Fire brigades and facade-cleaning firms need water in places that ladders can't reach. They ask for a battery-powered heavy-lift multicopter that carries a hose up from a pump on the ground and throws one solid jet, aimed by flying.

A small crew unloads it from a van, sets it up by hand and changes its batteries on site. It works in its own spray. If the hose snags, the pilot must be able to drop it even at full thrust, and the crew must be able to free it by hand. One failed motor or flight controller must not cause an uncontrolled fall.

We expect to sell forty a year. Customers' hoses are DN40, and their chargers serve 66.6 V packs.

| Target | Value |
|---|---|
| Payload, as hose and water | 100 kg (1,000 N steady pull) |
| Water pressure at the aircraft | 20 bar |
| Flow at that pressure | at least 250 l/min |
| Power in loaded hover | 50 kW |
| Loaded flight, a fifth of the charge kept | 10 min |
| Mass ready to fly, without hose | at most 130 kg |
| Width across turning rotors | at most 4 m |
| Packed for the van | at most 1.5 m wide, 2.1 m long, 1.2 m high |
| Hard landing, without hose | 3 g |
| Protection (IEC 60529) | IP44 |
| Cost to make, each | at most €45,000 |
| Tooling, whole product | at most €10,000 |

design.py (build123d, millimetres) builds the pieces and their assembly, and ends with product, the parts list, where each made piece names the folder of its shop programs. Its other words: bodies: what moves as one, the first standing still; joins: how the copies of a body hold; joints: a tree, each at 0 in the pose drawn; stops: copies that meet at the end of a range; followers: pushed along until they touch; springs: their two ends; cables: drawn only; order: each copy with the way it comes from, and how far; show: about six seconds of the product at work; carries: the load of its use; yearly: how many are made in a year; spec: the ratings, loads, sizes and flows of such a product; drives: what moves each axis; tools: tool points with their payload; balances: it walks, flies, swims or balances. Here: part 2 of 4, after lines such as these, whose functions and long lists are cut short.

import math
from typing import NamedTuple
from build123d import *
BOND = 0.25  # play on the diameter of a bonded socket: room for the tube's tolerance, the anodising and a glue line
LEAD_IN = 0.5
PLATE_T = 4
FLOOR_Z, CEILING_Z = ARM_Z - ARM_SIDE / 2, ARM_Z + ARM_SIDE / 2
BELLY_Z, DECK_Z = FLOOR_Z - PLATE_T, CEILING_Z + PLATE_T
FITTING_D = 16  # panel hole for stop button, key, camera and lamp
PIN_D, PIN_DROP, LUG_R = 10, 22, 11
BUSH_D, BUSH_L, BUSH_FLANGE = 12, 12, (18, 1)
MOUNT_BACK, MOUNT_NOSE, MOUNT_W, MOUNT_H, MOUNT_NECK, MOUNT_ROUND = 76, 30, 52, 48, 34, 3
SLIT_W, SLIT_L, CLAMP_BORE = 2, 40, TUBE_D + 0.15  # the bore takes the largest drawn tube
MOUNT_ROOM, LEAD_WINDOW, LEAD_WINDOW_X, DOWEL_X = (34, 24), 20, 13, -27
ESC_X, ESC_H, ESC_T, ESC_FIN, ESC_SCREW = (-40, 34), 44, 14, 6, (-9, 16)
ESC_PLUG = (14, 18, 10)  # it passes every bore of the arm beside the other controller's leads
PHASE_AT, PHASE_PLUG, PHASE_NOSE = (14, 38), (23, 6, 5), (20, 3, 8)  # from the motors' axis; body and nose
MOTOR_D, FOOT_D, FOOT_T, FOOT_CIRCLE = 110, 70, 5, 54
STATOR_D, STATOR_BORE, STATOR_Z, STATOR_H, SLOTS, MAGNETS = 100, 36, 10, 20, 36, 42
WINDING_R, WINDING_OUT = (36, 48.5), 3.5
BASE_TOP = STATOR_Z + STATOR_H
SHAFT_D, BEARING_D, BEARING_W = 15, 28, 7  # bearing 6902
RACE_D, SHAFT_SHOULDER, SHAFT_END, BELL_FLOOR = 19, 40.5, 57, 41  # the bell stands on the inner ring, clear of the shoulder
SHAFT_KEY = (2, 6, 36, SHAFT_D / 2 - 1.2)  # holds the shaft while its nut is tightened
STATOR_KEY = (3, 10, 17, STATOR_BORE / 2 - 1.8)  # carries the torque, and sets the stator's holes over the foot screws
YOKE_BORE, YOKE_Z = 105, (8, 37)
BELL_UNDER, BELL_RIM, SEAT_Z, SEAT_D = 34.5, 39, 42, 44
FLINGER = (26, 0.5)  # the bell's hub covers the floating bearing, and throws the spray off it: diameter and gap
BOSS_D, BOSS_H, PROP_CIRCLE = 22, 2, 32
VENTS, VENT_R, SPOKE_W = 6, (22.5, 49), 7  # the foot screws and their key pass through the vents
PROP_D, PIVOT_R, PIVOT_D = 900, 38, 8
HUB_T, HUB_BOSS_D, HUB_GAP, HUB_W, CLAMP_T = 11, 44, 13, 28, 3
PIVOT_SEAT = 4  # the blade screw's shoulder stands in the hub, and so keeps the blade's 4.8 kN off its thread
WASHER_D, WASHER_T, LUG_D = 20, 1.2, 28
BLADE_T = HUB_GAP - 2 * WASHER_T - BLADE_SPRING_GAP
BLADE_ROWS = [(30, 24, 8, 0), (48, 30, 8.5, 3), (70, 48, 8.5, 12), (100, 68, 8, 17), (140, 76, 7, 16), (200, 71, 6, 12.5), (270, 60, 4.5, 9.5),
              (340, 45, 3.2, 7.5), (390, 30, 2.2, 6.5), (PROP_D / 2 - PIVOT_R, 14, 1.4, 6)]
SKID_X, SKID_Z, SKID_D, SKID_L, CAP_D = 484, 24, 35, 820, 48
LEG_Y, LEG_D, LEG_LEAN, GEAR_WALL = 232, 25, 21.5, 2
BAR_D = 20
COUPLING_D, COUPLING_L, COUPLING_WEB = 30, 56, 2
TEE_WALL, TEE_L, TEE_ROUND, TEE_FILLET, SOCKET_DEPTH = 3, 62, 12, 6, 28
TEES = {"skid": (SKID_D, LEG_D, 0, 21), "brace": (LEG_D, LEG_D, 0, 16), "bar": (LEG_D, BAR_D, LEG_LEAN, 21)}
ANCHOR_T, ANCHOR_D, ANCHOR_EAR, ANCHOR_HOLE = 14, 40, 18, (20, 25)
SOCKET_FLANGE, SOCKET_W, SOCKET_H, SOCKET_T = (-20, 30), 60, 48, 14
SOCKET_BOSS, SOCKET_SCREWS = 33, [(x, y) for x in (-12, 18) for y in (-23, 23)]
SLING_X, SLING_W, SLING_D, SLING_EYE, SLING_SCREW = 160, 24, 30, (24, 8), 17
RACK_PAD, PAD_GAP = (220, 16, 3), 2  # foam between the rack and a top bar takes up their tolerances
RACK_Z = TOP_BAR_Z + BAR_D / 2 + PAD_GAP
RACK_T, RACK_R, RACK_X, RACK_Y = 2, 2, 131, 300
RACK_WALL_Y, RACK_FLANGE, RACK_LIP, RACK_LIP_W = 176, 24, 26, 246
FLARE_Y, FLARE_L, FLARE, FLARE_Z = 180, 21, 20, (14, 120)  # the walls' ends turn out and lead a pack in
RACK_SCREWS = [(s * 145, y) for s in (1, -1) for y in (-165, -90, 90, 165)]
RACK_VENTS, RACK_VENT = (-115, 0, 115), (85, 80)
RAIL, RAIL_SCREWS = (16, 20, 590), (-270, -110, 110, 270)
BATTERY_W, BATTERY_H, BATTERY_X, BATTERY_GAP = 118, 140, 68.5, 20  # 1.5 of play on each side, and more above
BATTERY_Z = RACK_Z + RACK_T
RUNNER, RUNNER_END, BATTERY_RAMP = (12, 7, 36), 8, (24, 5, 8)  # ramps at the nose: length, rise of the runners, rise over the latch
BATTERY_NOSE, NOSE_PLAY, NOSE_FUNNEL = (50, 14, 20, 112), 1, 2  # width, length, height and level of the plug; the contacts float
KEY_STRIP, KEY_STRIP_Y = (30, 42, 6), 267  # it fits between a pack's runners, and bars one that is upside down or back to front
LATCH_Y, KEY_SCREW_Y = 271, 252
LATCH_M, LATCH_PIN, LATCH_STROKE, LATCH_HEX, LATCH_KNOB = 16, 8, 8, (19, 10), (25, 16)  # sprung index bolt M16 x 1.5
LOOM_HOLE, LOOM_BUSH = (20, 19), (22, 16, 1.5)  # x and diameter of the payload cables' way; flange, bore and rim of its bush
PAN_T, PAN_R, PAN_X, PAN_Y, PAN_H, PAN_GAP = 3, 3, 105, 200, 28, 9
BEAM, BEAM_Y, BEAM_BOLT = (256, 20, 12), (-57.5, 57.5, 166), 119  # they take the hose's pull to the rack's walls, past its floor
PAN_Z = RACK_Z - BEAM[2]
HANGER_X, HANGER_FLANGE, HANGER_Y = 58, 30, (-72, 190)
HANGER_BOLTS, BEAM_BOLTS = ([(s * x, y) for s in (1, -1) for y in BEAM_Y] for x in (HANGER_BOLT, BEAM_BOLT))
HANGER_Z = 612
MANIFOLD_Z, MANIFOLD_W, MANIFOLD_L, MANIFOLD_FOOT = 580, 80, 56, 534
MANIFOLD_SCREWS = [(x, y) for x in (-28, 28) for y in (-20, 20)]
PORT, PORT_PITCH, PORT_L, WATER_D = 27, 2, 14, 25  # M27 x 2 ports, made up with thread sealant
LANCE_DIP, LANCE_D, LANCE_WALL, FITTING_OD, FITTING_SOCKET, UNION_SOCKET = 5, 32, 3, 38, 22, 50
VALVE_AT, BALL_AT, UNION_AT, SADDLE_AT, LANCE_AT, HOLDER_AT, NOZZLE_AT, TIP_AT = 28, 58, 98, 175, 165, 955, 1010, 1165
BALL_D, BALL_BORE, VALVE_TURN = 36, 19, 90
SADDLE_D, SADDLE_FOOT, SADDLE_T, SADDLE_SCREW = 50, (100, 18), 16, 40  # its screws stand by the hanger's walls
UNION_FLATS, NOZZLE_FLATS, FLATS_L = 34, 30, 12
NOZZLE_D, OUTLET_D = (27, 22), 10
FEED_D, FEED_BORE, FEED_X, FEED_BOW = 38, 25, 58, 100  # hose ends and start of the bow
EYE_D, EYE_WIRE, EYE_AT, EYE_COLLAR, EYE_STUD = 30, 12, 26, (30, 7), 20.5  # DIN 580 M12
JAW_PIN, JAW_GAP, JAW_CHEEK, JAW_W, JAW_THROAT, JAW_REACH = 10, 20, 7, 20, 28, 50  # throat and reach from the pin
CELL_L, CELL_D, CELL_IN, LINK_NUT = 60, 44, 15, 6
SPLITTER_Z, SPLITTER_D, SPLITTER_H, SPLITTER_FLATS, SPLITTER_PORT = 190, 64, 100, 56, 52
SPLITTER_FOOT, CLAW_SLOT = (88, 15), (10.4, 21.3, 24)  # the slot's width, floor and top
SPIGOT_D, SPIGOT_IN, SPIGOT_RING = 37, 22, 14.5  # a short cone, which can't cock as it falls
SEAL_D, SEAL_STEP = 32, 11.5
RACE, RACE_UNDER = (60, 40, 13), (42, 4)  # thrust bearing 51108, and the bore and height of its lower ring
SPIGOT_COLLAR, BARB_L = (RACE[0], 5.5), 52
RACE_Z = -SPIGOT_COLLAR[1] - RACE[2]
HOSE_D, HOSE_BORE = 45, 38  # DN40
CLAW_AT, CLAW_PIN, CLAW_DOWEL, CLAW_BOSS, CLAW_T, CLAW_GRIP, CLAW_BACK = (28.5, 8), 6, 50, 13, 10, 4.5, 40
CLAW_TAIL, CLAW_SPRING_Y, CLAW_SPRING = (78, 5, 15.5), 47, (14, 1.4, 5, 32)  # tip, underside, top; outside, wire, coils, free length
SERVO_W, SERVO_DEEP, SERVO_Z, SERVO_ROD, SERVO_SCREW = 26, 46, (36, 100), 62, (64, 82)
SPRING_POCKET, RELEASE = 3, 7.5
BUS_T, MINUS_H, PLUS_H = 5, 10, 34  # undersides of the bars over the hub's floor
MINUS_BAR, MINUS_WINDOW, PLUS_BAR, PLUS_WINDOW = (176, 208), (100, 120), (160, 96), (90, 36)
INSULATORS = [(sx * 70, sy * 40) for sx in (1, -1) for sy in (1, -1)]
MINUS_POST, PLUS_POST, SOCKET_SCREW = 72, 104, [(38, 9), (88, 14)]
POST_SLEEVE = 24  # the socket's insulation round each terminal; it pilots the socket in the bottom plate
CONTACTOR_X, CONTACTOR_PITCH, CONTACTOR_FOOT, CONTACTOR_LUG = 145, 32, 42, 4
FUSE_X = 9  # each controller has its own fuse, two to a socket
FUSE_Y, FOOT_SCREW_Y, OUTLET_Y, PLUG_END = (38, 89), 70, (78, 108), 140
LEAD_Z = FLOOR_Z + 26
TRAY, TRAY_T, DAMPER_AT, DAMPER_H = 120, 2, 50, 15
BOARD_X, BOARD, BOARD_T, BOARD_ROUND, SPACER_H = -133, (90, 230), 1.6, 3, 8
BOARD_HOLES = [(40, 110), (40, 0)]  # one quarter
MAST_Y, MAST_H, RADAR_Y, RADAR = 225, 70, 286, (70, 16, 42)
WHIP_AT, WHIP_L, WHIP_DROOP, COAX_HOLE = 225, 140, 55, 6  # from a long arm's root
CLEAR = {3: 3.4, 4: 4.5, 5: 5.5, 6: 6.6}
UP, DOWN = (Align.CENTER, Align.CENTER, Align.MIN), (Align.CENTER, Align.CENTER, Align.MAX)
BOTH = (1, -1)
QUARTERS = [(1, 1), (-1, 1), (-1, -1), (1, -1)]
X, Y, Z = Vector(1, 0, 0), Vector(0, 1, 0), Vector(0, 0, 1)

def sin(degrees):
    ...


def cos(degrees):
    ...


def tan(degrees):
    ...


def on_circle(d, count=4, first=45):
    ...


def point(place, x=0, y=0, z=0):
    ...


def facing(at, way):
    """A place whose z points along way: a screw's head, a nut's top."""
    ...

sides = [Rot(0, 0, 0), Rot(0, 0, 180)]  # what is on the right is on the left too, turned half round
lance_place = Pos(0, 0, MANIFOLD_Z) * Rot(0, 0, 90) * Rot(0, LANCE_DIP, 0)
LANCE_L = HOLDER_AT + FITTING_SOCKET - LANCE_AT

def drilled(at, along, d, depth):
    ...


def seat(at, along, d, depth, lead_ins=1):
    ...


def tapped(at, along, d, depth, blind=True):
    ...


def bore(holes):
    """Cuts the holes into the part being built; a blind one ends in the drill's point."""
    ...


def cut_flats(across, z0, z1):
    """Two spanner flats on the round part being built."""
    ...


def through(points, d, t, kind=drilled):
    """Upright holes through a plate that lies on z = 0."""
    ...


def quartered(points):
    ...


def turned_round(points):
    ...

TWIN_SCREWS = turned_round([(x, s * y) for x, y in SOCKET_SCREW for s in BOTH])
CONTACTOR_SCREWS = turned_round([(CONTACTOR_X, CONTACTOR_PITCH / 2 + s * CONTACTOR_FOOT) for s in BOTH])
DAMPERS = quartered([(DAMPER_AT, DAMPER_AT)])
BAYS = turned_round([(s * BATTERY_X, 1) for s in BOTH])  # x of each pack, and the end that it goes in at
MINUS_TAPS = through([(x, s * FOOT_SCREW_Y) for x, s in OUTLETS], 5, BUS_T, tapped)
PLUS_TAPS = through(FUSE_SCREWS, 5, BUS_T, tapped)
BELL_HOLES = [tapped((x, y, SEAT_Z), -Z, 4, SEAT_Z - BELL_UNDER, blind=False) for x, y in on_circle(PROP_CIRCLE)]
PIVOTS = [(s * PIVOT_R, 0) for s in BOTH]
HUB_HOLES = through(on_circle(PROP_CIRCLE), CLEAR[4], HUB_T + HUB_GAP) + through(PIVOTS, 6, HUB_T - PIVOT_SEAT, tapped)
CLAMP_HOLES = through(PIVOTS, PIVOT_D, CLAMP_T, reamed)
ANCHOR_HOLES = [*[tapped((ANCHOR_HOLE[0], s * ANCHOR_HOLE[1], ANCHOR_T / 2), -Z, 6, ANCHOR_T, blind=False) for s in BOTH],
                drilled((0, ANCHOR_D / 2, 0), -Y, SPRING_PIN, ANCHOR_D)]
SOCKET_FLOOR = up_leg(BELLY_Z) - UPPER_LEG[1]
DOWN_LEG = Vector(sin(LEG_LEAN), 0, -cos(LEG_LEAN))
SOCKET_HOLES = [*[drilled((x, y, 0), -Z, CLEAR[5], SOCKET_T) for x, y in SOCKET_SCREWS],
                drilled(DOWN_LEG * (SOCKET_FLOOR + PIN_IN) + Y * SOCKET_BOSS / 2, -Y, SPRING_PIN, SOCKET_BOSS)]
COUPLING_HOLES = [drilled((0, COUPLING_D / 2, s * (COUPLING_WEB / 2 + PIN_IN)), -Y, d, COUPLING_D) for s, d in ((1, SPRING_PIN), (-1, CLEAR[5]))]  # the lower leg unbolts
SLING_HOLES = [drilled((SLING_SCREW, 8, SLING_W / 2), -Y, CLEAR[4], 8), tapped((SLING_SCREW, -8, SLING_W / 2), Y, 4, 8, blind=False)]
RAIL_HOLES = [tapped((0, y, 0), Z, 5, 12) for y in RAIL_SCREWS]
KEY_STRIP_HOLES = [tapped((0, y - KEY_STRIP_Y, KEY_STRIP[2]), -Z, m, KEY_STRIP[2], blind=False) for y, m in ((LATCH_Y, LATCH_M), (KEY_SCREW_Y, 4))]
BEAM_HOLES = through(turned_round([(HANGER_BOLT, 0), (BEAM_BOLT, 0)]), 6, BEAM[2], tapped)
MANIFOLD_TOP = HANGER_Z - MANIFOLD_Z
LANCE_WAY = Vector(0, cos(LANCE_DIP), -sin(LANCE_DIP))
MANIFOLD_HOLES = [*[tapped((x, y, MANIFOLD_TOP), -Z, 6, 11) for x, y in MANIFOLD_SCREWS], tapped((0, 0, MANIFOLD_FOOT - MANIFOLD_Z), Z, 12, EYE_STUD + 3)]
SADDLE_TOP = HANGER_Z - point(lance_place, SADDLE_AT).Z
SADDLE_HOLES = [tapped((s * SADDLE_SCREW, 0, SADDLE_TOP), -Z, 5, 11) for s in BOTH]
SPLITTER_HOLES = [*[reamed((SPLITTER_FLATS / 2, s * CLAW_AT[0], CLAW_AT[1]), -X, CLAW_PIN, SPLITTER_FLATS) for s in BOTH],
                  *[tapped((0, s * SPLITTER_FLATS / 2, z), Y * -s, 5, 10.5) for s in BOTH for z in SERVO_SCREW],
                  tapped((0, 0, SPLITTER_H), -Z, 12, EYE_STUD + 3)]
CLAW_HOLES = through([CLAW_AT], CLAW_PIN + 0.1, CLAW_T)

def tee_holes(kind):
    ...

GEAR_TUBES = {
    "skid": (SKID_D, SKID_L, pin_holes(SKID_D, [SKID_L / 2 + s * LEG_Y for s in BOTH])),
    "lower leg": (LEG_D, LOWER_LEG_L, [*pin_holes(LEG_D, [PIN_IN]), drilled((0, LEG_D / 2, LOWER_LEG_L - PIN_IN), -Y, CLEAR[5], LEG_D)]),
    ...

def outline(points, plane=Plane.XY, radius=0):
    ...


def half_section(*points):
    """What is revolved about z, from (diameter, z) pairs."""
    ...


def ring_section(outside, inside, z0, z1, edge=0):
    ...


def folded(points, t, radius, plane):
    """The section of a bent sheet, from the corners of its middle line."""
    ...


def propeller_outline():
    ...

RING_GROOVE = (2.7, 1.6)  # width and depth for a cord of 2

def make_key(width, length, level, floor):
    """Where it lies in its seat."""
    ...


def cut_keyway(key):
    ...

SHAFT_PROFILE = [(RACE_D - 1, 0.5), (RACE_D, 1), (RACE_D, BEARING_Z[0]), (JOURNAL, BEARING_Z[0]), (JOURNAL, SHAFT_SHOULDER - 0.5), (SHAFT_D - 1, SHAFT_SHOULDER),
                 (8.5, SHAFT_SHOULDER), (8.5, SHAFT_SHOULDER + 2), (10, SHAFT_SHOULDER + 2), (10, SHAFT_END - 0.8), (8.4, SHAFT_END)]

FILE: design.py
def make_motor_shaft():
    with BuildPart() as shaft:
        revolve(half_section((0, 0.5), *SHAFT_PROFILE, (0, SHAFT_END)), Axis.Z)
        add(make_key(*SHAFT_KEY), mode=Mode.SUBTRACT)
    return shaft.part


BELL_OUTSIDE = [(RACE_D, BASE_TOP), (RACE_D, BASE_TOP + FLINGER[1]), (FLINGER[0], BASE_TOP + FLINGER[1]), (FLINGER[0], BELL_UNDER), (YOKE_BORE - 1, BELL_UNDER),
                (YOKE_BORE - 0.06, BELL_UNDER + 0.5), (YOKE_BORE - 0.06, YOKE_Z[1]), (MOTOR_D, YOKE_Z[1]),
                (MOTOR_D, BELL_RIM), (SEAT_D, SEAT_Z), (BOSS_D, SEAT_Z), (BOSS_D, SEAT_Z + BOSS_H - 0.5), (BOSS_D - 1, SEAT_Z + BOSS_H)]
BELL_INSIDE = [(10.5, SEAT_Z + BOSS_H), (10.5, BELL_FLOOR), (SHAFT_D + 0.02, BELL_FLOOR), (SHAFT_D + 0.02, BASE_TOP + 0.3), (SHAFT_D + 0.6, BASE_TOP)]


def vent_outline():
    with BuildSketch() as vents:
        Circle(VENT_R[1])
        Circle(VENT_R[0], mode=Mode.SUBTRACT)
        with PolarLocations(MOTOR_D / 4, VENTS):
            Rectangle(MOTOR_D / 2, SPOKE_W, mode=Mode.SUBTRACT)
        fillet(vents.vertices(), 4.5)
    return vents.sketch


def make_bell():
    with BuildPart() as bell:
        revolve(half_section(*BELL_OUTSIDE, *BELL_INSIDE), Axis.Z)
        extrude(vent_outline(), SEAT_Z, dir=Z, mode=Mode.SUBTRACT)
        cut_keyway(SHAFT_KEY)
        bore(BELL_HOLES)
    return bell.part


def make_stator():
    with BuildPart() as stator:
        with BuildSketch(Plane.XY.offset(STATOR_Z)):
            Circle(STATOR_D / 2)
            Circle(STATOR_BORE / 2, mode=Mode.SUBTRACT)
            with Locations(*on_circle(FOOT_CIRCLE)):  # the foot screws go in through these
                Circle(5.5, mode=Mode.SUBTRACT)
        extrude(amount=STATOR_H)
        with BuildSketch(Plane.XY.offset(STATOR_Z - WINDING_OUT)):
            with PolarLocations(sum(WINDING_R) / 2, SLOTS):
                Rectangle(WINDING_R[1] - WINDING_R[0], 5.8)
        extrude(amount=STATOR_H + 2 * WINDING_OUT)
        cut_keyway(STATOR_KEY)
    return stator.part


def make_magnet_ring():
    with BuildPart() as ring:
        revolve(ring_section(MOTOR_D, YOKE_BORE, *YOKE_Z), Axis.Z)
        with BuildSketch(Plane.XY.offset(STATOR_Z)):
            with PolarLocations(STATOR_D / 2 + 2, MAGNETS):
                Rectangle(3, 6)
        extrude(amount=STATOR_H)
    return ring.part


def make_controller():
    """A potted speed controller in a finned case; its back lies on y = 0."""
    length, middle = ESC_X[1] - ESC_X[0], sum(ESC_X) / 2
    with BuildPart() as case:
        with BuildSketch(Plane.XZ):
            with Locations((middle, 0)):
                RectangleRounded(length, ESC_H, 4)
        extrude(amount=-ESC_T)
        with Locations(*[(x, ESC_T, 0) for x in range(ESC_X[0] + 5, ESC_X[1] - 3, 5) if abs(x - ESC_SCREW[0]) > 5]):
            Box(1.6, ESC_FIN, ESC_H - 2, align=(Align.CENTER, Align.MIN, Align.CENTER))
        bore([drilled((ESC_SCREW[0], 0, s * ESC_SCREW[1]), Y, CLEAR[4], ESC_T) for s in BOTH])
        with BuildSketch(Plane.XZ):  # the socket for the arm's leads
            with Locations((LEAD_WINDOW_X, 0)):
                SlotOverall(ESC_PLUG[1], ESC_PLUG[0], rotation=90)
        extrude(amount=-ESC_PLUG[2], mode=Mode.SUBTRACT)
        with Locations((PHASE_AT[0], PHASE_AT[1] - MOUNT_W / 2 - 1, ESC_H / 2)):  # and for the motor's
            Box(*PHASE_NOSE, align=DOWN, mode=Mode.SUBTRACT)
    return case.part


def make_controller_plug():
    with BuildPart() as plug:
        with BuildSketch(Plane.XZ):
            SlotOverall(ESC_PLUG[1] + 0.04, ESC_PLUG[0] + 0.04, rotation=90)
        extrude(amount=-ESC_PLUG[2])
        chamfer(plug.faces().sort_by(Axis.Y)[-1].edges(), 1)
    return plug.part


def make_phase_plug():
    with BuildPart() as plug:
        Box(*PHASE_PLUG, align=UP)
        with Locations((0, -1, 0)):
            Box(PHASE_NOSE[0] + 0.04, PHASE_NOSE[1] + 0.04, PHASE_NOSE[2], align=DOWN)
        chamfer(plug.faces().sort_by(Axis.Z)[0].edges(), LEAD_IN)
    return plug.part


def make_propeller_hub():
    with BuildPart() as hub:
        extrude(propeller_outline(), HUB_T)
        Cylinder(HUB_BOSS_D / 2, HUB_T + HUB_GAP, align=UP)
        bore([seat((0, 0, 0), Z, BOSS_D + 0.05, HUB_T + HUB_GAP), *HUB_HOLES])
        bore([drilled((x, y, HUB_T), -Z, PIVOT_D, PIVOT_SEAT) for x, y in PIVOTS])
    return hub.part


def make_clamp_plate():
    with BuildPart() as plate:
        extrude(propeller_outline(), CLAMP_T)
        bore(through(on_circle(PROP_CIRCLE), CLEAR[4], CLAMP_T) + through([(0, 0)], 16, CLAMP_T) + CLAMP_HOLES)
    return plate.part


def make_blade(hand):
    """A carbon folding blade about its pivot, lifting upward; hand 1 turns anticlockwise seen from above."""
    with BuildPart() as blade:
        for x, chord, thick, pitch in BLADE_ROWS:
            camber = min(pitch, 8) / 200 * chord
            points = [(chord / 2 * cos(a), thick / 2 * sin(a) * (1 + min(pitch, 10) / 20 * cos(a)) + camber * (sin(a) ** 2 - 0.5)) for a in range(0, 360, 30)]
            with BuildSketch(Plane.YZ.offset(x)):
                with BuildLine():
                    Spline(*[(u * cos(pitch) - v * sin(pitch), u * sin(pitch) + v * cos(pitch)) for u, v in points], periodic=True)
                make_face()
        loft()
        with BuildSketch():
            with Locations((LUG_D / 2, 0)):
                SlotCenterToCenter(LUG_D, LUG_D)
        extrude(amount=BLADE_T / 2, both=True)
        Hole(PIVOT_D / 2 + 0.03)
        if hand < 0:
            mirror(about=Plane.XZ, mode=Mode.REPLACE)
    return blade.part


# ================================================================ landing gear
def make_gear_tube(kind):
    d, length, holes = GEAR_TUBES[kind]
    with BuildPart() as tube:
        revolve(ring_section(d, d - 2 * GEAR_WALL, 0, length), Axis.Z)
        bore(holes)
    return tube.part


def make_tee(kind):
    """The through tube runs along y, the branch leaves toward x."""
    run, branch, lean, start = TEES[kind]
    t, reach, way = run + 2 * TEE_WALL, start + SOCKET_DEPTH, Vector(cos(lean), sin(lean), 0)
    with BuildPart() as tee:
        with BuildSketch() as sketch:
            Rectangle(t, TEE_L)
            Rectangle(reach, branch + 2 * TEE_WALL, rotation=lean, align=(Align.MIN, Align.CENTER))
            fillet([v for v in sketch.vertices() if abs(v.X - t / 2) < 0.01 and abs(v.Y) < TEE_L / 2 - 0.01], TEE_FILLET)
        extrude(amount=t / 2, both=True)
        rims = [e for e in tee.edges() if abs(abs(e.center().Z) - t / 2) < 0.01]
        fillet([e for e in rims if abs(e.center().Y) < TEE_L / 2 - 0.01 and e.center().dot(way) < reach - 0.01], TEE_ROUND)
        bore([seat((0, TEE_L / 2, 0), -Y, run + BOND, TEE_L, 2), seat(way * reach, -way, branch + BOND, SOCKET_DEPTH), *tee_holes(kind)])
    return tee.part


COUPLING_BORE = [(LEG_D + BOND + 1, COUPLING_L / 2), (LEG_D + BOND, COUPLING_L / 2 - 0.5), (LEG_D + BOND, COUPLING_WEB / 2), (LEG_D - 2 * GEAR_WALL, COUPLING_WEB / 2)]


def make_coupling():
    end = COUPLING_L / 2
    with BuildPart() as coupling:
        revolve(half_section((COUPLING_D - 1, -end), (COUPLING_D, 0.5 - end), (COUPLING_D, end - 0.5), (COUPLING_D - 1, end),
                             *COUPLING_BORE, *[(d, -z) for d, z in COUPLING_BORE[::-1]]), Axis.Z)
        bore(COUPLING_HOLES)
    return coupling.part


def make_anchor():
    """A level collar on the leaning leg, with an ear for each of the corner's two stays."""
    with BuildPart() as anchor:
        with BuildSketch() as sketch:
            SlotOverall(ANCHOR_D + 6, ANCHOR_D)
            with Locations((ANCHOR_HOLE[0], 0)):
                SlotCenterToCenter(2 * ANCHOR_HOLE[1], ANCHOR_EAR, rotation=90)
            fillet([v for v in sketch.vertices() if abs(v.X - ANCHOR_HOLE[0] + ANCHOR_EAR / 2) < 0.01 and abs(v.Y) < ANCHOR_D / 2], 4.5)
        extrude(amount=ANCHOR_T / 2, both=True)
        bore([drilled(DOWN_LEG * -ANCHOR_T, DOWN_LEG, LEG_D + BOND, 2 * ANCHOR_T), *ANCHOR_HOLES])
    return anchor.part


def make_leg_socket():
    """Its top lies under the bottom plate, where the leg's axis meets it."""
    across = Vector(cos(LEG_LEAN), 0, sin(LEG_LEAN)) * SOCKET_BOSS / 2
    mouth = DOWN_LEG * SOCKET_H
    with BuildPart() as socket:
        with BuildSketch(Plane.XZ) as side:
            corners = [mouth - across, mouth + across]
            Polygon((SOCKET_FLANGE[0], 0), (SOCKET_FLANGE[0], -SOCKET_T), *[(p.X, p.Z) for p in corners], (SOCKET_FLANGE[1], -SOCKET_T), (SOCKET_FLANGE[1], 0), align=None)
        extrude(amount=SOCKET_BOSS / 2, both=True)
        with Locations((sum(SOCKET_FLANGE) / 2, 0, 0)):
            Box(SOCKET_FLANGE[1] - SOCKET_FLANGE[0], SOCKET_W, SOCKET_T, align=DOWN)
        bore([seat(mouth, -DOWN_LEG, LEG_D + BOND, SOCKET_H - SOCKET_FLOOR), *SOCKET_HOLES])
    return socket.part


def make_sling_clamp():
    """A slit clamp for a low cross bar, with an eye for a cargo sling."""
    with BuildPart() as clamp:
        with BuildSketch() as sketch:
            Circle(SLING_D / 2)
            with Locations(((SLING_SCREW + 6 - SLING_EYE[0]) / 2, 0)):
                Rectangle(SLING_SCREW + 6 + SLING_EYE[0], 16)
            with Locations((-SLING_EYE[0], 0)):
                Circle(8)
            fillet([v for v in sketch.vertices() if abs(v.X) < SLING_D / 2 and abs(v.Y) > 1], 4.5)
            Rectangle(SLING_D, SLIT_W, align=(Align.MIN, Align.CENTER), mode=Mode.SUBTRACT)
        extrude(amount=SLING_W)
        bore([seat((0, 0, 0), Z, BAR_D + 0.04, SLING_W, 2), *through([(-SLING_EYE[0], 0)], SLING_EYE[1], SLING_W), *SLING_HOLES])
    return clamp.part


def make_skid_cap():
    with BuildPart() as cap:
        with Locations((0, 0, -25)):
            Cylinder(CAP_D / 2, 42, align=UP)
        fillet(cap.edges().sort_by(Axis.Z)[-1], 16)
        Cylinder(SKID_D / 2 - 0.5, 25, align=DOWN, mode=Mode.SUBTRACT)  # stretched onto the skid
    return cap.part


# ================================================================ battery rack
RACK_H = BELLY_Z - RACK_Z
RACK_FLOOR_HOLES = [*[(x, y, CLEAR[6]) for x, y in BEAM_BOLTS], *[(0, y, CLEAR[5]) for y in RAIL_SCREWS], (LOOM_HOLE[0], 0, LOOM_HOLE[1]),
                    *[(x, s * y, d) for x, s in BAYS for y, d in ((LATCH_Y, LATCH_M + 0.5), (KEY_SCREW_Y, CLEAR[4]))]]
RACK_FLANGE_HOLES = RACK_SCREWS + CONTACTOR_SCREWS  # the contactors' screws need room for their tips


def make_rack():
    """A channel that hangs under the hub with its ends on the top cross bars; the origin is under its floor."""
    x, y, mid = RACK_X - RACK_T / 2, RACK_Y - RACK_T / 2, RACK_T / 2
    wall = [(x + RACK_FLANGE + mid, RACK_H - mid), (x, RACK_H - mid), (x, mid)]
    with BuildPart() as rack:
        extrude(folded(wall + [(-u, v) for u, v in wall[::-1]], RACK_T, RACK_R, Plane.XZ), RACK_WALL_Y, both=True)
        extrude(folded([(-y, -RACK_LIP), (-y, mid), (y, mid), (y, -RACK_LIP)], RACK_T, RACK_R, Plane.YZ), RACK_LIP_W / 2, both=True)
        flare = [(x, RACK_WALL_Y - 5), (x, FLARE_Y), (x + FLARE_L * sin(FLARE), FLARE_Y + FLARE_L * cos(FLARE))]
        for sx, sy in QUARTERS:
            extrude(folded([(sx * u, sy * v) for u, v in flare], RACK_T, RACK_R, Plane.XY.offset(FLARE_Z[0])), FLARE_Z[1] - FLARE_Z[0], dir=Z)
        with BuildSketch(Plane.YZ):
            with Locations(*[(at, RACK_H / 2) for at in RACK_VENTS]):
                RectangleRounded(*RACK_VENT, 10)
        extrude(amount=RACK_X, both=True, mode=Mode.SUBTRACT)
        bore([drilled((u, v, RACK_T), -Z, d, RACK_T) for u, v, d in RACK_FLOOR_HOLES])
        bore([drilled((u, v, RACK_H), -Z, CLEAR[5], RACK_T) for u, v in RACK_FLANGE_HOLES])
    return rack.part


def make_rail():
    with BuildPart() as rail:
        Box(RAIL[0], RAIL[2], RAIL[1], align=UP)
        bore(RAIL_HOLES)
    return rail.part


def make_rack_pad():
    with BuildPart() as pad:
        Box(*RACK_PAD, align=UP)
    return pad.part


def make_key_strip():
    with BuildPart() as strip:
        with BuildSketch():
            RectangleRounded(*KEY_STRIP[:2], 4)
        extrude(amount=KEY_STRIP[2])
        bore(KEY_STRIP_HOLES)
    return strip.part


LATCH_TOP, LATCH_COLLAR = RACK_T + KEY_STRIP[2], (11, 4)


def make_latch_body():
    """The fixed part of an index bolt; it screws up through the rack's floor, whose underside is z = 0, into the key strip."""
    flats, high = LATCH_HEX
    with BuildPart() as body:
        with BuildSketch():
            RegularPolygon(flats / 2, 6, major_radius=False)
        extrude(amount=-high)
        Cylinder(LATCH_M / 2, LATCH_TOP, align=UP)
        Hole(LATCH_PIN / 2 + 0.03)
        revolve(ring_section(LATCH_COLLAR[0] + 0.2, 0, -LATCH_STROKE, LATCH_COLLAR[1]), Axis.Z, mode=Mode.SUBTRACT)
    return body.part


def make_latch_pin():
    """Its spring lets a pack's ramp press it down, and shoots it into the pack when that is home; pulling the knob frees the pack."""
    (knob, high), (collar, thick), under, tip = LATCH_KNOB, LATCH_COLLAR, -LATCH_HEX[1], LATCH_TOP + LATCH_STROKE
    with BuildPart() as pin:
        revolve(half_section((0, under - high), (knob - 4, under - high), (knob, under - high + 2), (knob, under - high + 6), (knob - 10, under - high + 9), (knob - 10, under - 0.2),
                             (LATCH_PIN, under - 0.2), (LATCH_PIN, 0), (collar, 0), (collar, thick), (LATCH_PIN, thick), (LATCH_PIN, tip - 1), (LATCH_PIN - 2, tip), (0, tip)), Axis.Z)
    return pin.part


def make_battery():
    """Its inner end stands on y = 0. It has runners on its underside only, joined at the handle's end, and so goes in one way only."""
    length, (runner_w, runner_h, runner_x), (ramp, rise, latch_rise) = RACK_Y - BATTERY_GAP, RUNNER, BATTERY_RAMP
    with BuildPart() as pack:
        with BuildSketch(Plane.XZ):
            with Locations((0, (BATTERY_H + runner_h) / 2)):
                RectangleRounded(BATTERY_W, BATTERY_H - runner_h, 3)
        extrude(amount=-length)
        chamfer(pack.faces().sort_by(Axis.Y)[0].edges(), 2)
        with Locations(*[(s * runner_x, 2, 0) for s in BOTH]):
            Box(runner_w, length - 2, runner_h, align=(Align.CENTER, Align.MIN, Align.MIN))
        with Locations((0, length, 0)):
            Box(2 * runner_x, RUNNER_END, runner_h, align=(Align.CENTER, Align.MAX, Align.MIN))
        extrude(outline([(0, 0), (ramp, 0), (0, rise)], Plane.YZ), BATTERY_W, both=True, mode=Mode.SUBTRACT)
        extrude(outline([(0, runner_h), (ramp, runner_h), (0, runner_h + latch_rise)], Plane.YZ), LATCH_PIN, both=True, mode=Mode.SUBTRACT)
        bore([drilled((0, LATCH_Y - BATTERY_GAP, runner_h), Z, LATCH_PIN + 1, LATCH_STROKE + 1)])  # the latch's steel-lined pocket
        with Locations((0, 0, BATTERY_NOSE[3])):
            Box(*BATTERY_NOSE[:3], align=(Align.CENTER, Align.MAX, Align.CENTER))
        chamfer(pack.faces().sort_by(Axis.Y)[0].edges(), 2)  # finds the socket within the rack's play
        with BuildSketch(Plane.XY.offset(BATTERY_H / 2)):  # the handle
            with Locations((0, length)):
                RectangleRounded(100, 56, 12)
                RectangleRounded(84, 42, 6, mode=Mode.SUBTRACT)
        extrude(amount=8, both=True)
        with Locations(facing((0, length, BATTERY_NOSE[3]), Y)):  # its own power button
            Cylinder(8, 2, align=UP)
    return pack.part


def make_twin_socket():
    """Takes the plugs of a front and a rear battery; its sleeved terminals rise through the bottom plate, whose underside is z = 0."""
    wide, deep, high, level = BATTERY_NOSE
    with BuildPart() as socket:
        with Locations((74, 0, 0)):
            Box(88, 2 * BATTERY_GAP, 52, align=DOWN)
        with Locations(*[(BATTERY_X, s * BATTERY_GAP, BATTERY_Z + level - BELLY_Z) for s in BOTH]):
            Box(wide + 2 * NOSE_PLAY, 2 * deep + 1, high + 2 * NOSE_PLAY, mode=Mode.SUBTRACT)
        chamfer([e for face in socket.faces().filter_by(Plane.XZ) for wire in face.inner_wires() for e in wire.edges()], NOSE_FUNNEL)
        for x, height in ((MINUS_POST, MINUS_H), (PLUS_POST, PLUS_H)):
            with Locations((x, 0, 0)):
                Cylinder(8, PLATE_T + height, align=UP)
                Cylinder(POST_SLEEVE / 2, PLATE_T + height - 2, align=UP)
        bore(TWIN_THREADS)
    return socket.part


TWIN_THREADS = [*[tapped((x, 0, PLATE_T + h), -Z, 6, 10) for x, h in ((MINUS_POST, MINUS_H), (PLUS_POST, PLUS_H))], *[tapped((x, y, 0), -Z, 5, 10) for x, y in TWIN_SCREWS[:4]]]


# ================================================================ water kit
def make_beam():
    with BuildPart() as beam:
        Box(*BEAM, align=UP)
        bore(BEAM_HOLES)
    return beam.part


PAN_HOLES = [*[(x, y, CLEAR[6]) for x, y in HANGER_BOLTS], (LOOM_HOLE[0], 0, LOOM_HOLE[1])]


def make_pan():
    """An upturned tray under the load beams, which keeps the spray off the batteries; its top is z = 0."""
    x, y, mid = PAN_X - PAN_T / 2, PAN_Y - PAN_T / 2, -PAN_T / 2
    with BuildPart() as pan:
        extrude(folded([(-x, -PAN_H), (-x, mid), (x, mid), (x, -PAN_H)], PAN_T, PAN_R, Plane.XZ), PAN_Y - PAN_GAP, both=True)
        extrude(folded([(-y, -PAN_H), (-y, mid), (y, mid), (y, -PAN_H)], PAN_T, PAN_R, Plane.YZ), PAN_X - PAN_GAP, both=True)
        bore([drilled((u, v, 0), -Z, d, PAN_T) for u, v, d in PAN_HOLES])
    return pan.part


HANGER_H = PAN_Z - PAN_T - HANGER_Z
SADDLE_Y = point(lance_place, SADDLE_AT).Y
HANGER_FLOOR_HOLES = [(x, y, CLEAR[6]) for x, y in MANIFOLD_SCREWS] + [(s * SADDLE_SCREW, SADDLE_Y, CLEAR[5]) for s in BOTH]


def make_hanger():
    x, mid = HANGER_X - PAN_T / 2, PAN_T / 2
    wall = [(HANGER_X + HANGER_FLANGE, HANGER_H - mid), (x, HANGER_H - mid), (x, mid)]
    with BuildPart() as hanger:
        extrude(folded(wall + [(-u, v) for u, v in wall[::-1]], PAN_T, PAN_R, Plane.XZ.offset(-HANGER_Y[0])), HANGER_Y[1] - HANGER_Y[0], dir=Y)
        bore([drilled((u, v, PAN_T), -Z, d, PAN_T) for u, v, d in HANGER_FLOOR_HOLES])
        bore([drilled((u, v, HANGER_H), -Z, CLEAR[6], PAN_T) for u, v in HANGER_BOLTS])
    return hanger.part


def cross_ports(half, z):
    """A water way along x with a port in each end."""
    return [drilled((half, 0, z), -X, WATER_D, 2 * half), *[drilled((s * half, 0, z), X * -s, PORT, PORT_L + 1) for s in BOTH]]


def make_manifold():
    foot, back = MANIFOLD_FOOT - MANIFOLD_Z, -MANIFOLD_L / 2
    front = [(VALVE_AT / cos(LANCE_DIP) + z * tan(LANCE_DIP), z) for z in (foot, MANIFOLD_TOP)]
    with BuildPart() as block:
        extrude(outline([(back, foot), *front, (back, MANIFOLD_TOP)], Plane.YZ, 4), MANIFOLD_W / 2, both=True)
        bore(cross_ports(MANIFOLD_W / 2, 0))
        bore([drilled(LANCE_WAY * VALVE_AT, -LANCE_WAY, d, depth) for d, depth in ((WATER_D, VALVE_AT - 2), (PORT, PORT_L + 1))])
        bore(MANIFOLD_HOLES)
    return block.part


def make_valve():
    """A geared ball valve along x, about its ball; the motor hangs under it."""
    inlet, outlet = VALVE_AT - BALL_AT, UNION_AT - BALL_AT
    with BuildPart() as valve:
        steps = [(BALL_BORE, inlet - PORT_L), (PORT, inlet - PORT_L), (PORT, inlet), (40, inlet), (40, -20), (50, -12), (50, 12), (40, 20), (40, outlet),
                 (PORT, outlet), (PORT, outlet - PORT_L - 1), (BALL_BORE, outlet - PORT_L - 1)]
        revolve(outline([(x, d / 2) for d, x in steps]), Axis.X)
        with Locations((0, 0, -15)):
            Cylinder(11, 20, align=DOWN)
        with BuildSketch(Plane.XY.offset(-32)):
            with Locations((8, 0)):
                RectangleRounded(62, 48, 8)
        extrude(amount=-42)
        Sphere(BALL_D / 2 + 0.05, mode=Mode.SUBTRACT)
        Cylinder(5.05, 45, align=DOWN, mode=Mode.SUBTRACT)
    return valve.part


def make_valve_ball():
    with BuildPart() as ball:
        Sphere(BALL_D / 2)
        Cylinder(5, 44.9, align=DOWN)
        Cylinder(BALL_BORE / 2, BALL_D, rotation=(0, 90, 0), mode=Mode.SUBTRACT)
    return ball.part

def make_saddle():
    """Hangs the lance's union from the hanger; the origin is on the lance's axis."""
    r, heel = SADDLE_D / 2, Vector(SADDLE_FOOT[0] / 2, SADDLE_TOP - SADDLE_FOOT[1])
    touch = math.degrees(math.atan2(heel.Y, heel.X) - math.acos(r / heel.length))
    side = [(r * cos(touch), r * sin(touch)), (heel.X, heel.Y), (heel.X, SADDLE_TOP)]
    with BuildPart() as saddle:
        with BuildSketch(Plane.XZ):
            Circle(r)
            Polygon(*side, *[(-x, z) for x, z in side[::-1]], align=None)
        extrude(amount=SADDLE_T / 2, both=True)
        bore([drilled(LANCE_WAY * SADDLE_T, -LANCE_WAY, FITTING_OD + 0.3, 2 * SADDLE_T), *SADDLE_HOLES])
    return saddle.part


def male_port(z):
    """The outside of an M27 x 2 stud that ends at z - PORT_L, with its relief."""
    return [(PORT - 3, z - PORT_L), (PORT, z - PORT_L + 1.5), (PORT, z - 3.5), (PORT - 3, z - 3.5), (PORT - 3, z)]


UNION_L, HOLDER_L, NOZZLE_L = LANCE_AT + UNION_SOCKET - UNION_AT, NOZZLE_AT - HOLDER_AT, TIP_AT - NOZZLE_AT
UNION_OUTSIDE = [*male_port(0), (FITTING_OD - 1, 0), (FITTING_OD, 0.5), (FITTING_OD, UNION_L - 0.5), (FITTING_OD - 1, UNION_L)]
UNION_INSIDE = [(LANCE_D + BOND + 1, UNION_L), (LANCE_D + BOND, UNION_L - 0.5), (LANCE_D + BOND, UNION_L - UNION_SOCKET), (BALL_BORE, UNION_L - UNION_SOCKET)]
HOLDER_SOCKET = [(WATER_D, FITTING_SOCKET), (LANCE_D + 0.2, FITTING_SOCKET), (LANCE_D + 0.2, 0.5), (LANCE_D + 1.2, 0)]
NOZZLE_OUTSIDE = [*male_port(0), (LANCE_D, 0), (LANCE_D, 10), (NOZZLE_D[0], 14), (NOZZLE_D[1], NOZZLE_L - 2), (NOZZLE_D[1] - 4, NOZZLE_L)]
NOZZLE_BORE = (17, NOZZLE_L - 30)


def make_union():
    with BuildPart() as union:
        revolve(half_section((BALL_BORE, -PORT_L), *UNION_OUTSIDE, *UNION_INSIDE), Axis.Z)
        cut_flats(UNION_FLATS, 0, FLATS_L)
    return union.part


def make_lance():
    with BuildPart() as tube:
        revolve(ring_section(LANCE_D, LANCE_D - 2 * LANCE_WALL, 0, LANCE_L), Axis.Z)
    return tube.part


def make_holder():
    with BuildPart() as holder:
        revolve(ring_section(FITTING_OD, WATER_D, 0, HOLDER_L, LEAD_IN), Axis.Z)
        revolve(half_section((0, 0), (0, FITTING_SOCKET), *HOLDER_SOCKET[1:]), Axis.Z, mode=Mode.SUBTRACT)
        bore([drilled((0, 0, HOLDER_L), -Z, PORT, PORT_L + 1)])
    return holder.part


def make_nozzle():
    d, depth = NOZZLE_BORE
    with BuildPart() as nozzle:
        revolve(half_section((d, -PORT_L), *NOZZLE_OUTSIDE, (OUTLET_D, NOZZLE_L), (OUTLET_D, depth + (d - OUTLET_D) / 2 / tan(59)), (d, depth)), Axis.Z)
        cut_flats(NOZZLE_FLATS, 0, FLATS_L)
    return nozzle.part


SPLITTER_OUTSIDE = [(SPLITTER_FOOT[0] - 2, 0), (SPLITTER_FOOT[0], 1), SPLITTER_FOOT, (SPLITTER_D, SPLITTER_FOOT[1]), (SPLITTER_D, SPLITTER_H - 12), (SPLITTER_D / 2, SPLITTER_H)]
SPLITTER_BORE = [(0, SPLITTER_PORT), (WATER_D, SPLITTER_PORT), (WATER_D, SPIGOT_IN + 1), (SEAL_D, SPIGOT_IN + 1), (SEAL_D, SEAL_STEP), (SPIGOT_D + 0.4, 0)]


def claw_slot():
    """Across x and up z; it runs out at the splitter's mouth."""
    width, _, top = CLAW_SLOT
    with BuildSketch() as slot:
        RectangleRounded(width, 2 * top, 4.5)
    return slot.sketch


def make_splitter():
    """The hose's socket: it shares the water between the two feed hoses, and hangs on the load link."""
    with BuildPart() as body:
        revolve(half_section(*SPLITTER_OUTSIDE, (0, SPLITTER_H), *SPLITTER_BORE), Axis.Z)
        Box(SPLITTER_FLATS, 2 * SPLITTER_D, SPLITTER_H, align=UP, mode=Mode.INTERSECT)
        with Locations(*[(0, s * (SPLITTER_FLATS + SPLITTER_D) / 2, SPLITTER_FOOT[1]) for s in BOTH]):  # the servos' flats
            Box(SPLITTER_D, SPLITTER_D, SPLITTER_H, align=UP, mode=Mode.SUBTRACT)
        for s in BOTH:
            extrude(Plane.XZ.offset(s * CLAW_SLOT[1]) * claw_slot(), SPLITTER_D, dir=Y * -s, mode=Mode.SUBTRACT)
        bore(cross_ports(SPLITTER_FLATS / 2, SPLITTER_PORT))
        bore(SPLITTER_HOLES)
    return body.part


SPIGOT_GROOVE = (SPIGOT_RING, RING_GROOVE[0], SEAL_D - 2 * RING_GROOVE[1])  # level, width, root
SPIGOT_STEM = [(SPIGOT_COLLAR[0], -2), (SPIGOT_COLLAR[0] - 3, -0.5), (SPIGOT_D, -0.5), (SEAL_D - 0.1, SEAL_STEP - 1), (SEAL_D - 0.1, SPIGOT_RING + 3), (SEAL_D - 3, SPIGOT_IN)]
BARB_TOP = RACE_Z - 1
BARB_END = BARB_TOP - BARB_L
SPIGOT_BARB = [(HOSE_BORE - 3, BARB_END), (HOSE_BORE, BARB_END + 5), (HOSE_BORE, BARB_TOP), (RACE[1] - 1, BARB_TOP), (RACE[1] + 0.02, BARB_TOP + 1),
               (RACE[1] + 0.02, -SPIGOT_COLLAR[1]), (SPIGOT_COLLAR[0], -SPIGOT_COLLAR[1])]
BARB_GROOVES = [(BARB_END + z, 3, HOSE_BORE - 2) for z in (14, 24, 34)]


def make_spigot():
    """Its collar turns on the thrust bearing; both fall with the hose when the claws open."""
    with BuildPart() as spigot:
        revolve(half_section((WATER_D, BARB_END), *SPIGOT_BARB, *SPIGOT_STEM, (WATER_D, SPIGOT_IN)), Axis.Z)
        for z, width, root in [SPIGOT_GROOVE, *BARB_GROOVES]:
            revolve(ring_section(HOSE_D, root, z - width / 2, z + width / 2), Axis.Z, mode=Mode.SUBTRACT)
    return spigot.part


def make_claw():
    """It lies flat: x is out from the splitter's axis and y up from its mouth. The spigot's collar pushes it aside by the ramp under its grip."""
    (tail, under, top), inner, tip = CLAW_TAIL, RACE[0] / 2 + 1, RACE[0] / 2 - CLAW_GRIP
    nib = [(CLAW_SPRING_Y + u, top + v) for u, v in ((2, 0), (2, 4), (-2, 4), (-2, 0))]  # the spring's seat
    with BuildPart() as claw:
        with BuildSketch():
            Polygon((tip, RACE_Z), (tip, RACE_Z - 2), (inner, RACE_Z - 11), (CLAW_BACK - 4, RACE_Z - 11), (CLAW_BACK, RACE_Z - 6), (CLAW_BACK, -3), (SERVO_ROD - 8, under),
                    (tail, under), (tail, top - 4), (SERVO_ROD + 6, top), *nib, (CLAW_AT[0] + 5, top), (CLAW_AT[0], CLAW_AT[1] + CLAW_BOSS / 2),
                    (CLAW_AT[0], CLAW_AT[1] - CLAW_BOSS / 2), (inner, 0), (inner, RACE_Z), align=None)
            with Locations(CLAW_AT):
                Circle(CLAW_BOSS / 2)
        extrude(amount=CLAW_T)
        bore(CLAW_HOLES)
    return claw.part


CLAW_SPRING_L = SERVO_Z[0] + SPRING_POCKET - CLAW_TAIL[2]


def make_claw_spring():
    outside, wire = CLAW_SPRING[:2]
    with BuildPart() as spring:
        revolve(ring_section(outside, outside - 2 * wire, 0, CLAW_SPRING_L), Axis.Z)
    return spring.part


ROD_NUT = (12, SERVO_Z[0] + 6, SERVO_Z[0] + 12)  # it ends the travel both ways


def make_servo():
    """A claw's linear servo, where it stands on the splitter; its motor lies behind its rod."""
    flat, (low, high) = SPLITTER_FLATS / 2, SERVO_Z
    with BuildPart() as servo:
        with BuildSketch(Plane.XY.offset(low)):
            with Locations((0, flat + SERVO_DEEP / 2)):
                RectangleRounded(SERVO_W, SERVO_DEEP, 3)
        extrude(amount=high - low)
        bore([drilled((0, SERVO_ROD, low), Z, 8.1, ROD_NUT[1] - low), drilled((0, SERVO_ROD, ROD_NUT[1]), Z, ROD_NUT[0] + 0.1, ROD_NUT[2] - ROD_NUT[1] + RELEASE)])
        bore([drilled((0, CLAW_SPRING_Y, low), Z, CLAW_SPRING[0] + 1, SPRING_POCKET), *[drilled((0, flat, z), Y, CLEAR[5], SERVO_DEEP) for z in SERVO_SCREW]])
    return servo.part


def make_servo_rod():
    """The pin of its clevis lifts the claw's tail, which a finger can also lift off it."""
    pin, crown = CLAW_TAIL[1] - 2.5, SERVO_Z[0] - RELEASE - 0.5
    with BuildPart() as rod:
        revolve(half_section((0, crown), (8, crown), (8, ROD_NUT[1]), ROD_NUT[:2], ROD_NUT[::2], (0, ROD_NUT[2])), Axis.Z)
        with BuildSketch(Plane.XZ):
            with Locations((0, pin - 4.5)):
                Rectangle(CLAW_T + 8, crown - pin + 4.5, align=(Align.CENTER, Align.MIN))
                Rectangle(CLAW_T + 1, crown - pin + 1.5, align=(Align.CENTER, Align.MIN), mode=Mode.SUBTRACT)
        extrude(amount=5, both=True)
        with Locations((0, 0, pin)):
            Cylinder(2.5, CLAW_T + 4, rotation=(0, 90, 0))
    return rod.part


TAIL_HEX, TAIL_BARB = 12, 60


def make_hose_tail():
    with BuildPart() as tail:
        revolve(half_section((BALL_BORE, -PORT_L), (PORT, -PORT_L), (PORT, 0), (FEED_BORE, 0), (FEED_BORE, TAIL_BARB - 3), (FEED_BORE - 2, TAIL_BARB), (BALL_BORE, TAIL_BARB)), Axis.Z)
        with BuildSketch():
            RegularPolygon(16, 6, major_radius=False)
            Circle(BALL_BORE / 2, mode=Mode.SUBTRACT)
        extrude(amount=TAIL_HEX)
    return tail.part


def make_ferrule():
    """As crimped: its lip is closed on the tail, and its sleeve squeezes the hose's wall by a seventh."""
    with BuildPart() as ferrule:
        revolve(half_section((FEED_BORE, -2), (FEED_D + 1, -2), (FEED_D + 3, -1), (FEED_D + 3, 36), (FEED_D - 2, 36), (FEED_D - 2, 0), (FEED_BORE, 0)), Axis.Z)
    return ferrule.part


def make_feed_hose():
    low = SPLITTER_Z + SPLITTER_PORT
    with BuildPart() as hose:
        with BuildLine(Plane.XZ):
            Line((FEED_X, low), (FEED_BOW, low))
            ThreePointArc((FEED_BOW, low), (FEED_BOW + (MANIFOLD_Z - low) / 2, (MANIFOLD_Z + low) / 2), (FEED_BOW, MANIFOLD_Z))
            Line((FEED_BOW, MANIFOLD_Z), (FEED_X, MANIFOLD_Z))
        with BuildSketch(Plane((FEED_X, 0, low), z_dir=X)):
            Circle(FEED_D / 2)
            Circle(FEED_BORE / 2, mode=Mode.SUBTRACT)
        sweep()
    return hose.part


EYE_REACH = EYE_AT + (EYE_D - JAW_PIN) / 2  # from the collar's face to the jaw's pin
LINK_Z = (MANIFOLD_FOOT - EYE_REACH, SPLITTER_Z + SPLITTER_H + EYE_REACH)
CELL_MIDDLE, JAW_HALF = sum(LINK_Z) / 2, JAW_GAP / 2 + JAW_CHEEK


def make_eye():
    with BuildPart() as eye:
        revolve(half_section((0, -EYE_STUD), (10.5, -EYE_STUD), (12, 1 - EYE_STUD), (12, 0), (EYE_COLLAR[0], 0), (EYE_COLLAR[0], 3), (EYE_WIRE + 6, EYE_COLLAR[1]), (0, EYE_COLLAR[1])), Axis.Z)
        with Locations((0, 0, EYE_AT)):
            Torus((EYE_D + EYE_WIRE) / 2, EYE_WIRE / 2 - 0.02, rotation=(0, 90, 0))
    return eye.part


JAW_END = -JAW_REACH - LINK_NUT - CELL_IN
JAW_THREAD = [tapped((-JAW_HALF, 0, 0), X, JAW_PIN, JAW_CHEEK, blind=False)]


def make_jaw():
    """About its pin, with its stud downward. The jaw is wide enough to roll round the eye's wire, and so swings every way."""
    with BuildPart() as jaw:
        with BuildSketch(Plane.XZ) as fork:
            with Locations((0, JAW_W / 2)):
                Rectangle(2 * JAW_HALF, JAW_W / 2 + JAW_THROAT + 9, align=(Align.CENTER, Align.MAX))
                Rectangle(JAW_GAP, JAW_W / 2 + JAW_THROAT, align=(Align.CENTER, Align.MAX), mode=Mode.SUBTRACT)
            fillet(fork.vertices().group_by(Axis.Y)[0], 12)
            fillet([v for v in fork.vertices() if abs(v.Y + JAW_THROAT) < 0.01 and abs(v.X) < JAW_HALF - 1], 6)
        extrude(amount=JAW_W / 2, both=True)
        fillet(jaw.edges().filter_by(Axis.X).group_by(Axis.Z)[-1], JAW_W / 2 - 1)
        revolve(half_section((0, JAW_END), (10.5, JAW_END), (12, JAW_END + 1), (12, -JAW_THROAT - 5), (0, -JAW_THROAT - 5)), Axis.Z)
        bore([*JAW_THREAD, drilled((JAW_HALF, 0, 0), -X, JAW_PIN + 0.2, JAW_CHEEK)])
    return jaw.part


def make_jaw_pin():
    with BuildPart() as pin:
        revolve(half_section((0, -2 * JAW_HALF), (JAW_PIN - 1, -2 * JAW_HALF), (JAW_PIN, 0.5 - 2 * JAW_HALF), (JAW_PIN, 0), (16, 0), (16, 5), (14, 6), (0, 6)), Axis.Z)
        cut_flats(13, 0, 6)
    return pin.part


CELL_THREADS = [tapped((0, 0, s * CELL_L / 2), Z * -s, 12, CELL_IN + 3) for s in BOTH]


def make_load_cell():
    half = [(0, CELL_L / 2), (24, CELL_L / 2), (24, CELL_L / 2 - 10), (CELL_D, CELL_L / 2 - 14)]
    with BuildPart() as cell:
        revolve(half_section(*[(d, -z) for d, z in half], *half[::-1]), Axis.Z)
        bore(CELL_THREADS)
    return cell.part


# ================================================================ power and avionics
def make_minus_bar():
    with BuildPart() as bar:
        with BuildSketch():
            RectangleRounded(*MINUS_BAR, 8)
            RectangleRounded(*MINUS_WINDOW, 8, mode=Mode.SUBTRACT)
        extrude(amount=BUS_T)
        bore(through(INSULATORS, CLEAR[4], BUS_T) + through(turned_round([(MINUS_POST, 0)]), CLEAR[6], BUS_T) + MINUS_TAPS)
    return bar.part


def make_plus_bar():
    with BuildPart() as bar:
        with BuildSketch() as sketch:
            Rectangle(*PLUS_BAR)
            with Locations(*sides):  # a wing to each contactor
                with Locations((0, PLUS_BAR[1] / 2)):
                    Rectangle(CONTACTOR_X + 12, 28, align=(Align.MIN, Align.MAX))
            Rectangle(*PLUS_WINDOW, mode=Mode.SUBTRACT)
            fillet(sketch.vertices(), 6)
        extrude(amount=BUS_T)
        bore(through(turned_round([(CONTACTOR_X, CONTACTOR_PITCH)]), CLEAR[6], BUS_T) + PLUS_TAPS)
    return bar.part


def make_link():
    with BuildPart() as link:
        with BuildSketch():
            with Locations(((PLUS_POST + CONTACTOR_X) / 2, 0)):
                SlotCenterToCenter(CONTACTOR_X - PLUS_POST, 26)
        extrude(amount=BUS_T)
        bore(through([(PLUS_POST, 0), (CONTACTOR_X, 0)], CLEAR[6], BUS_T))
    return link.part


CONTACTOR_THREADS = [tapped((0, s * CONTACTOR_PITCH / 2, PLUS_H), -Z, 6, 10) for s in BOTH]


def make_contactor():
    with BuildPart() as relay:
        with BuildSketch():
            RectangleRounded(46, 70, 6)
        extrude(amount=PLUS_H - 2)
        with BuildSketch():
            SlotCenterToCenter(2 * CONTACTOR_FOOT, 14, rotation=90)
        extrude(amount=CONTACTOR_LUG)
        with GridLocations(0, CONTACTOR_PITCH, 1, 2):
            Cylinder(8, PLUS_H, align=UP)
        bore(CONTACTOR_THREADS + through([(0, s * CONTACTOR_FOOT) for s in BOTH], CLEAR[4], CONTACTOR_LUG))
    return relay.part


OUTLET_H = PLUS_H - MINUS_H
OUTLET_THREAD = [tapped((s * FUSE_X, FUSE_Y[1], OUTLET_H), -Z, 5, 7) for s in BOTH]
PLUG_LEVEL, PLUG_NOSE = LEAD_Z - FLOOR_Z - MINUS_H - BUS_T, (26, 10, 14)


def make_outlet():
    """An arm's socket: its foot is the minus pole, and each top terminal the plus pole of one controller."""
    with BuildPart() as socket:
        with Locations((0, sum(OUTLET_Y) / 2, 0)):
            Box(36, OUTLET_Y[1] - OUTLET_Y[0], OUTLET_H, align=UP)
        with Locations((0, FOOT_SCREW_Y + 2, 0)):
            Box(18, 18, 2, align=UP)
        with Locations((0, OUTLET_Y[1], PLUG_LEVEL)):
            Box(PLUG_NOSE[0], 2 * PLUG_NOSE[1], PLUG_NOSE[2], mode=Mode.SUBTRACT)
        bore(OUTLET_THREAD + through([(0, FOOT_SCREW_Y)], CLEAR[5], 2))
    return socket.part


def make_plug():
    with BuildPart() as plug:
        with Locations((0, OUTLET_Y[1], PLUG_LEVEL)):
            Box(32, PLUG_END - OUTLET_Y[1], 22, align=(Align.CENTER, Align.MIN, Align.CENTER))
            fillet(plug.edges().filter_by(Axis.Y), 4)
        with Locations((0, OUTLET_Y[1], PLUG_LEVEL)):
            Box(PLUG_NOSE[0] + 0.04, PLUG_NOSE[1], PLUG_NOSE[2] + 0.04, align=(Align.CENTER, Align.MAX, Align.CENTER))
            chamfer(plug.faces().sort_by(Axis.Y)[0].edges(), 1)
    return plug.part


def make_fuse():
    with BuildPart() as fuse:
        with Locations((0, sum(FUSE_Y) / 2, 0)):
            Box(12, FUSE_Y[1] - FUSE_Y[0] + 13, 2, align=UP)
            Box(15, 26, 10)
        bore(through([(0, y) for y in FUSE_Y], CLEAR[5], 2))
    return fuse.part


def pillar_threads(m, height):
    return [tapped((0, 0, height), -Z, m, min(height - 3, 6))]


def make_pillar(d, height, m):
    """An insulator, damper or spacer: a stud into the plate below, and a tapped hole in its top."""
    with BuildPart() as pillar:
        Cylinder(d / 2, height, align=UP)
        Cylinder(m / 2, PLATE_T, align=DOWN)
        bore([drilled(h.at, h.along, h.d, h.depth) for h in pillar_threads(m, height)])
    return pillar.part


def make_tray():
    with BuildPart() as tray:
        with BuildSketch():
            RectangleRounded(TRAY, TRAY, 10)
        extrude(amount=TRAY_T)
        bore(through(DAMPERS, CLEAR[4], TRAY_T))
    return tray.part


def make_board():
    with BuildPart() as board:
        with BuildSketch():
            RectangleRounded(*BOARD, BOARD_ROUND)
        extrude(amount=BOARD_T)
        bore(through(quartered(BOARD_HOLES), 3.2, BOARD_T))
    return board.part


def make_module(size, feet=(), fins=0, fan=0):
    """A cased electronic unit that stands on z = 0, with a screw lug at each of its feet."""
    with BuildPart() as case:
        Box(*size, align=UP)
        fillet(case.edges().filter_by(Axis.Z), 4)
        chamfer(case.faces().sort_by(Axis.Z)[-1].edges(), 1)
        if fins:
            with Locations((0, 0, size[2])):
                with GridLocations(6, 0, fins, 1):
                    Box(3, size[1], 10, mode=Mode.SUBTRACT)
        if fan:
            revolve(ring_section(fan, fan / 3, size[2] - 5, size[2]), Axis.Z, mode=Mode.SUBTRACT)
        if feet:
            with Locations(*feet):
                Cylinder(7.5, 2, align=UP)
            bore(through(feet, CLEAR[4], 2))
    return case.part


def make_mast():
    with BuildPart() as mast:
        revolve(half_section((0, -PLATE_T), (4, -PLATE_T), (4, 0), (24, 0), (24, 4), (9, 8), (9, MAST_H - 18), (56, MAST_H - 16), (56, MAST_H - 6), (44, MAST_H), (0, MAST_H)), Axis.Z)
    return mast.part


def make_panel_fitting(head, height, body):
    """A button, key switch, lamp or camera with an M16 x 1 neck; the panel's outer face is z = 0."""
    with BuildPart() as fitting:
        Cylinder(head / 2, height, align=UP)
        fillet(fitting.edges().sort_by(Axis.Z)[-1], min(height, head) / 3)
        Cylinder(FITTING_D / 2, 14, align=DOWN)
        Cylinder(FITTING_D / 2 - 1, body, align=DOWN)
    return fitting.part


def make_whip():
    """A radio antenna on a pad; the pad lies on y = 0."""
    with BuildPart() as whip:
        Box(30, 10, 24, align=(Align.CENTER, Align.MIN, Align.CENTER))
        with Locations(facing((0, 6, -4), (0, cos(WHIP_DROOP), -sin(WHIP_DROOP)))):
            Cone(5, 3, WHIP_L, align=UP)
    return whip.part


# ================================================================ standard parts
CAP_HEAD = {3: (5.5, 2.5), 4: (7, 3), 5: (8.5, 4), 6: (10, 5)}  # ISO 4762: head, key
BUTTON_HEAD = {3: (5.7, 2), 4: (7.6, 2.5), 5: (9.5, 3), 6: (10.5, 4)}  # ISO 7380
NUTS = {"M5": (5, 8, 4.7, 6.2), "M6": (6, 10, 5.2, 7), "M8": (8, 13, 6.8, 9.2), "M10x1": (10, 16, 8.4, 11.4), "M12": (12, 18, 6, 0), "M16x1": (16, 19, 4, 0)}


def make_screw(name):
    standard, size = name.split(" M")
    d, length = map(int, size.split("x"))
    head, key = (CAP_HEAD if standard == "ISO4762" else BUTTON_HEAD)[d]
    high = d if standard == "ISO4762" else 0.55 * d
    crown = [(head, 0.9 * d), (head - 0.2 * d, d)] if standard == "ISO4762" else [(head, 0.08 * d), (0.88 * head, 0.24 * d), (0.44 * head + 0.4, high)]
    with BuildPart() as screw:
        revolve(half_section((0, -length), (0.8 * d, -length), (d, 0.1 * d - length), (d, 0), (head, 0), *crown, (0, high)), Axis.Z)
        with BuildSketch(Plane.XY.offset(high)):
            RegularPolygon(key / 2, 6, major_radius=False)
        extrude(amount=-0.55 * high, mode=Mode.SUBTRACT)
    return screw.part


def make_nut(size):
    d, flats, high, insert = NUTS[size]
    with BuildPart() as nut:
        with BuildSketch():
            RegularPolygon(flats / 2, 6, major_radius=False)
        extrude(amount=high)
        if insert:
            Cylinder(0.45 * flats, insert, align=UP)
        Hole(d / 2)
    return nut.part


def make_ring(outside, inside, length, edge=0):
    """Washers, bearing rings, pins, rods, ferrules and straight hose."""
    with BuildPart() as ring:
        revolve(ring_section(outside, inside, 0, length, edge), Axis.Z)
    return ring.part


def make_disc_springs(outside, inside, t, free):
    """Two in series, at their free height, so that they reach into what they press."""
    with BuildPart() as springs:
        revolve(half_section((outside, 0), (outside, t), (inside + 0.4, free), (outside, 2 * free - t), (outside, 2 * free), (inside, free + t), (inside, free - t)), Axis.Z)
    return springs.part


def make_o_ring(inside):
    with BuildPart() as ring:
        Torus(inside / 2 + 1, 1)
    return ring.part


def make_bush():
    with BuildPart() as bush:
        revolve(half_section((PIN_D + 0.02, -BUSH_L + 1), (BUSH_D - 0.03, -BUSH_L + 1), (BUSH_D - 0.03, 0), (BUSH_FLANGE[0], 0), BUSH_FLANGE, (PIN_D + 0.02, BUSH_FLANGE[1])), Axis.Z)
    return bush.part
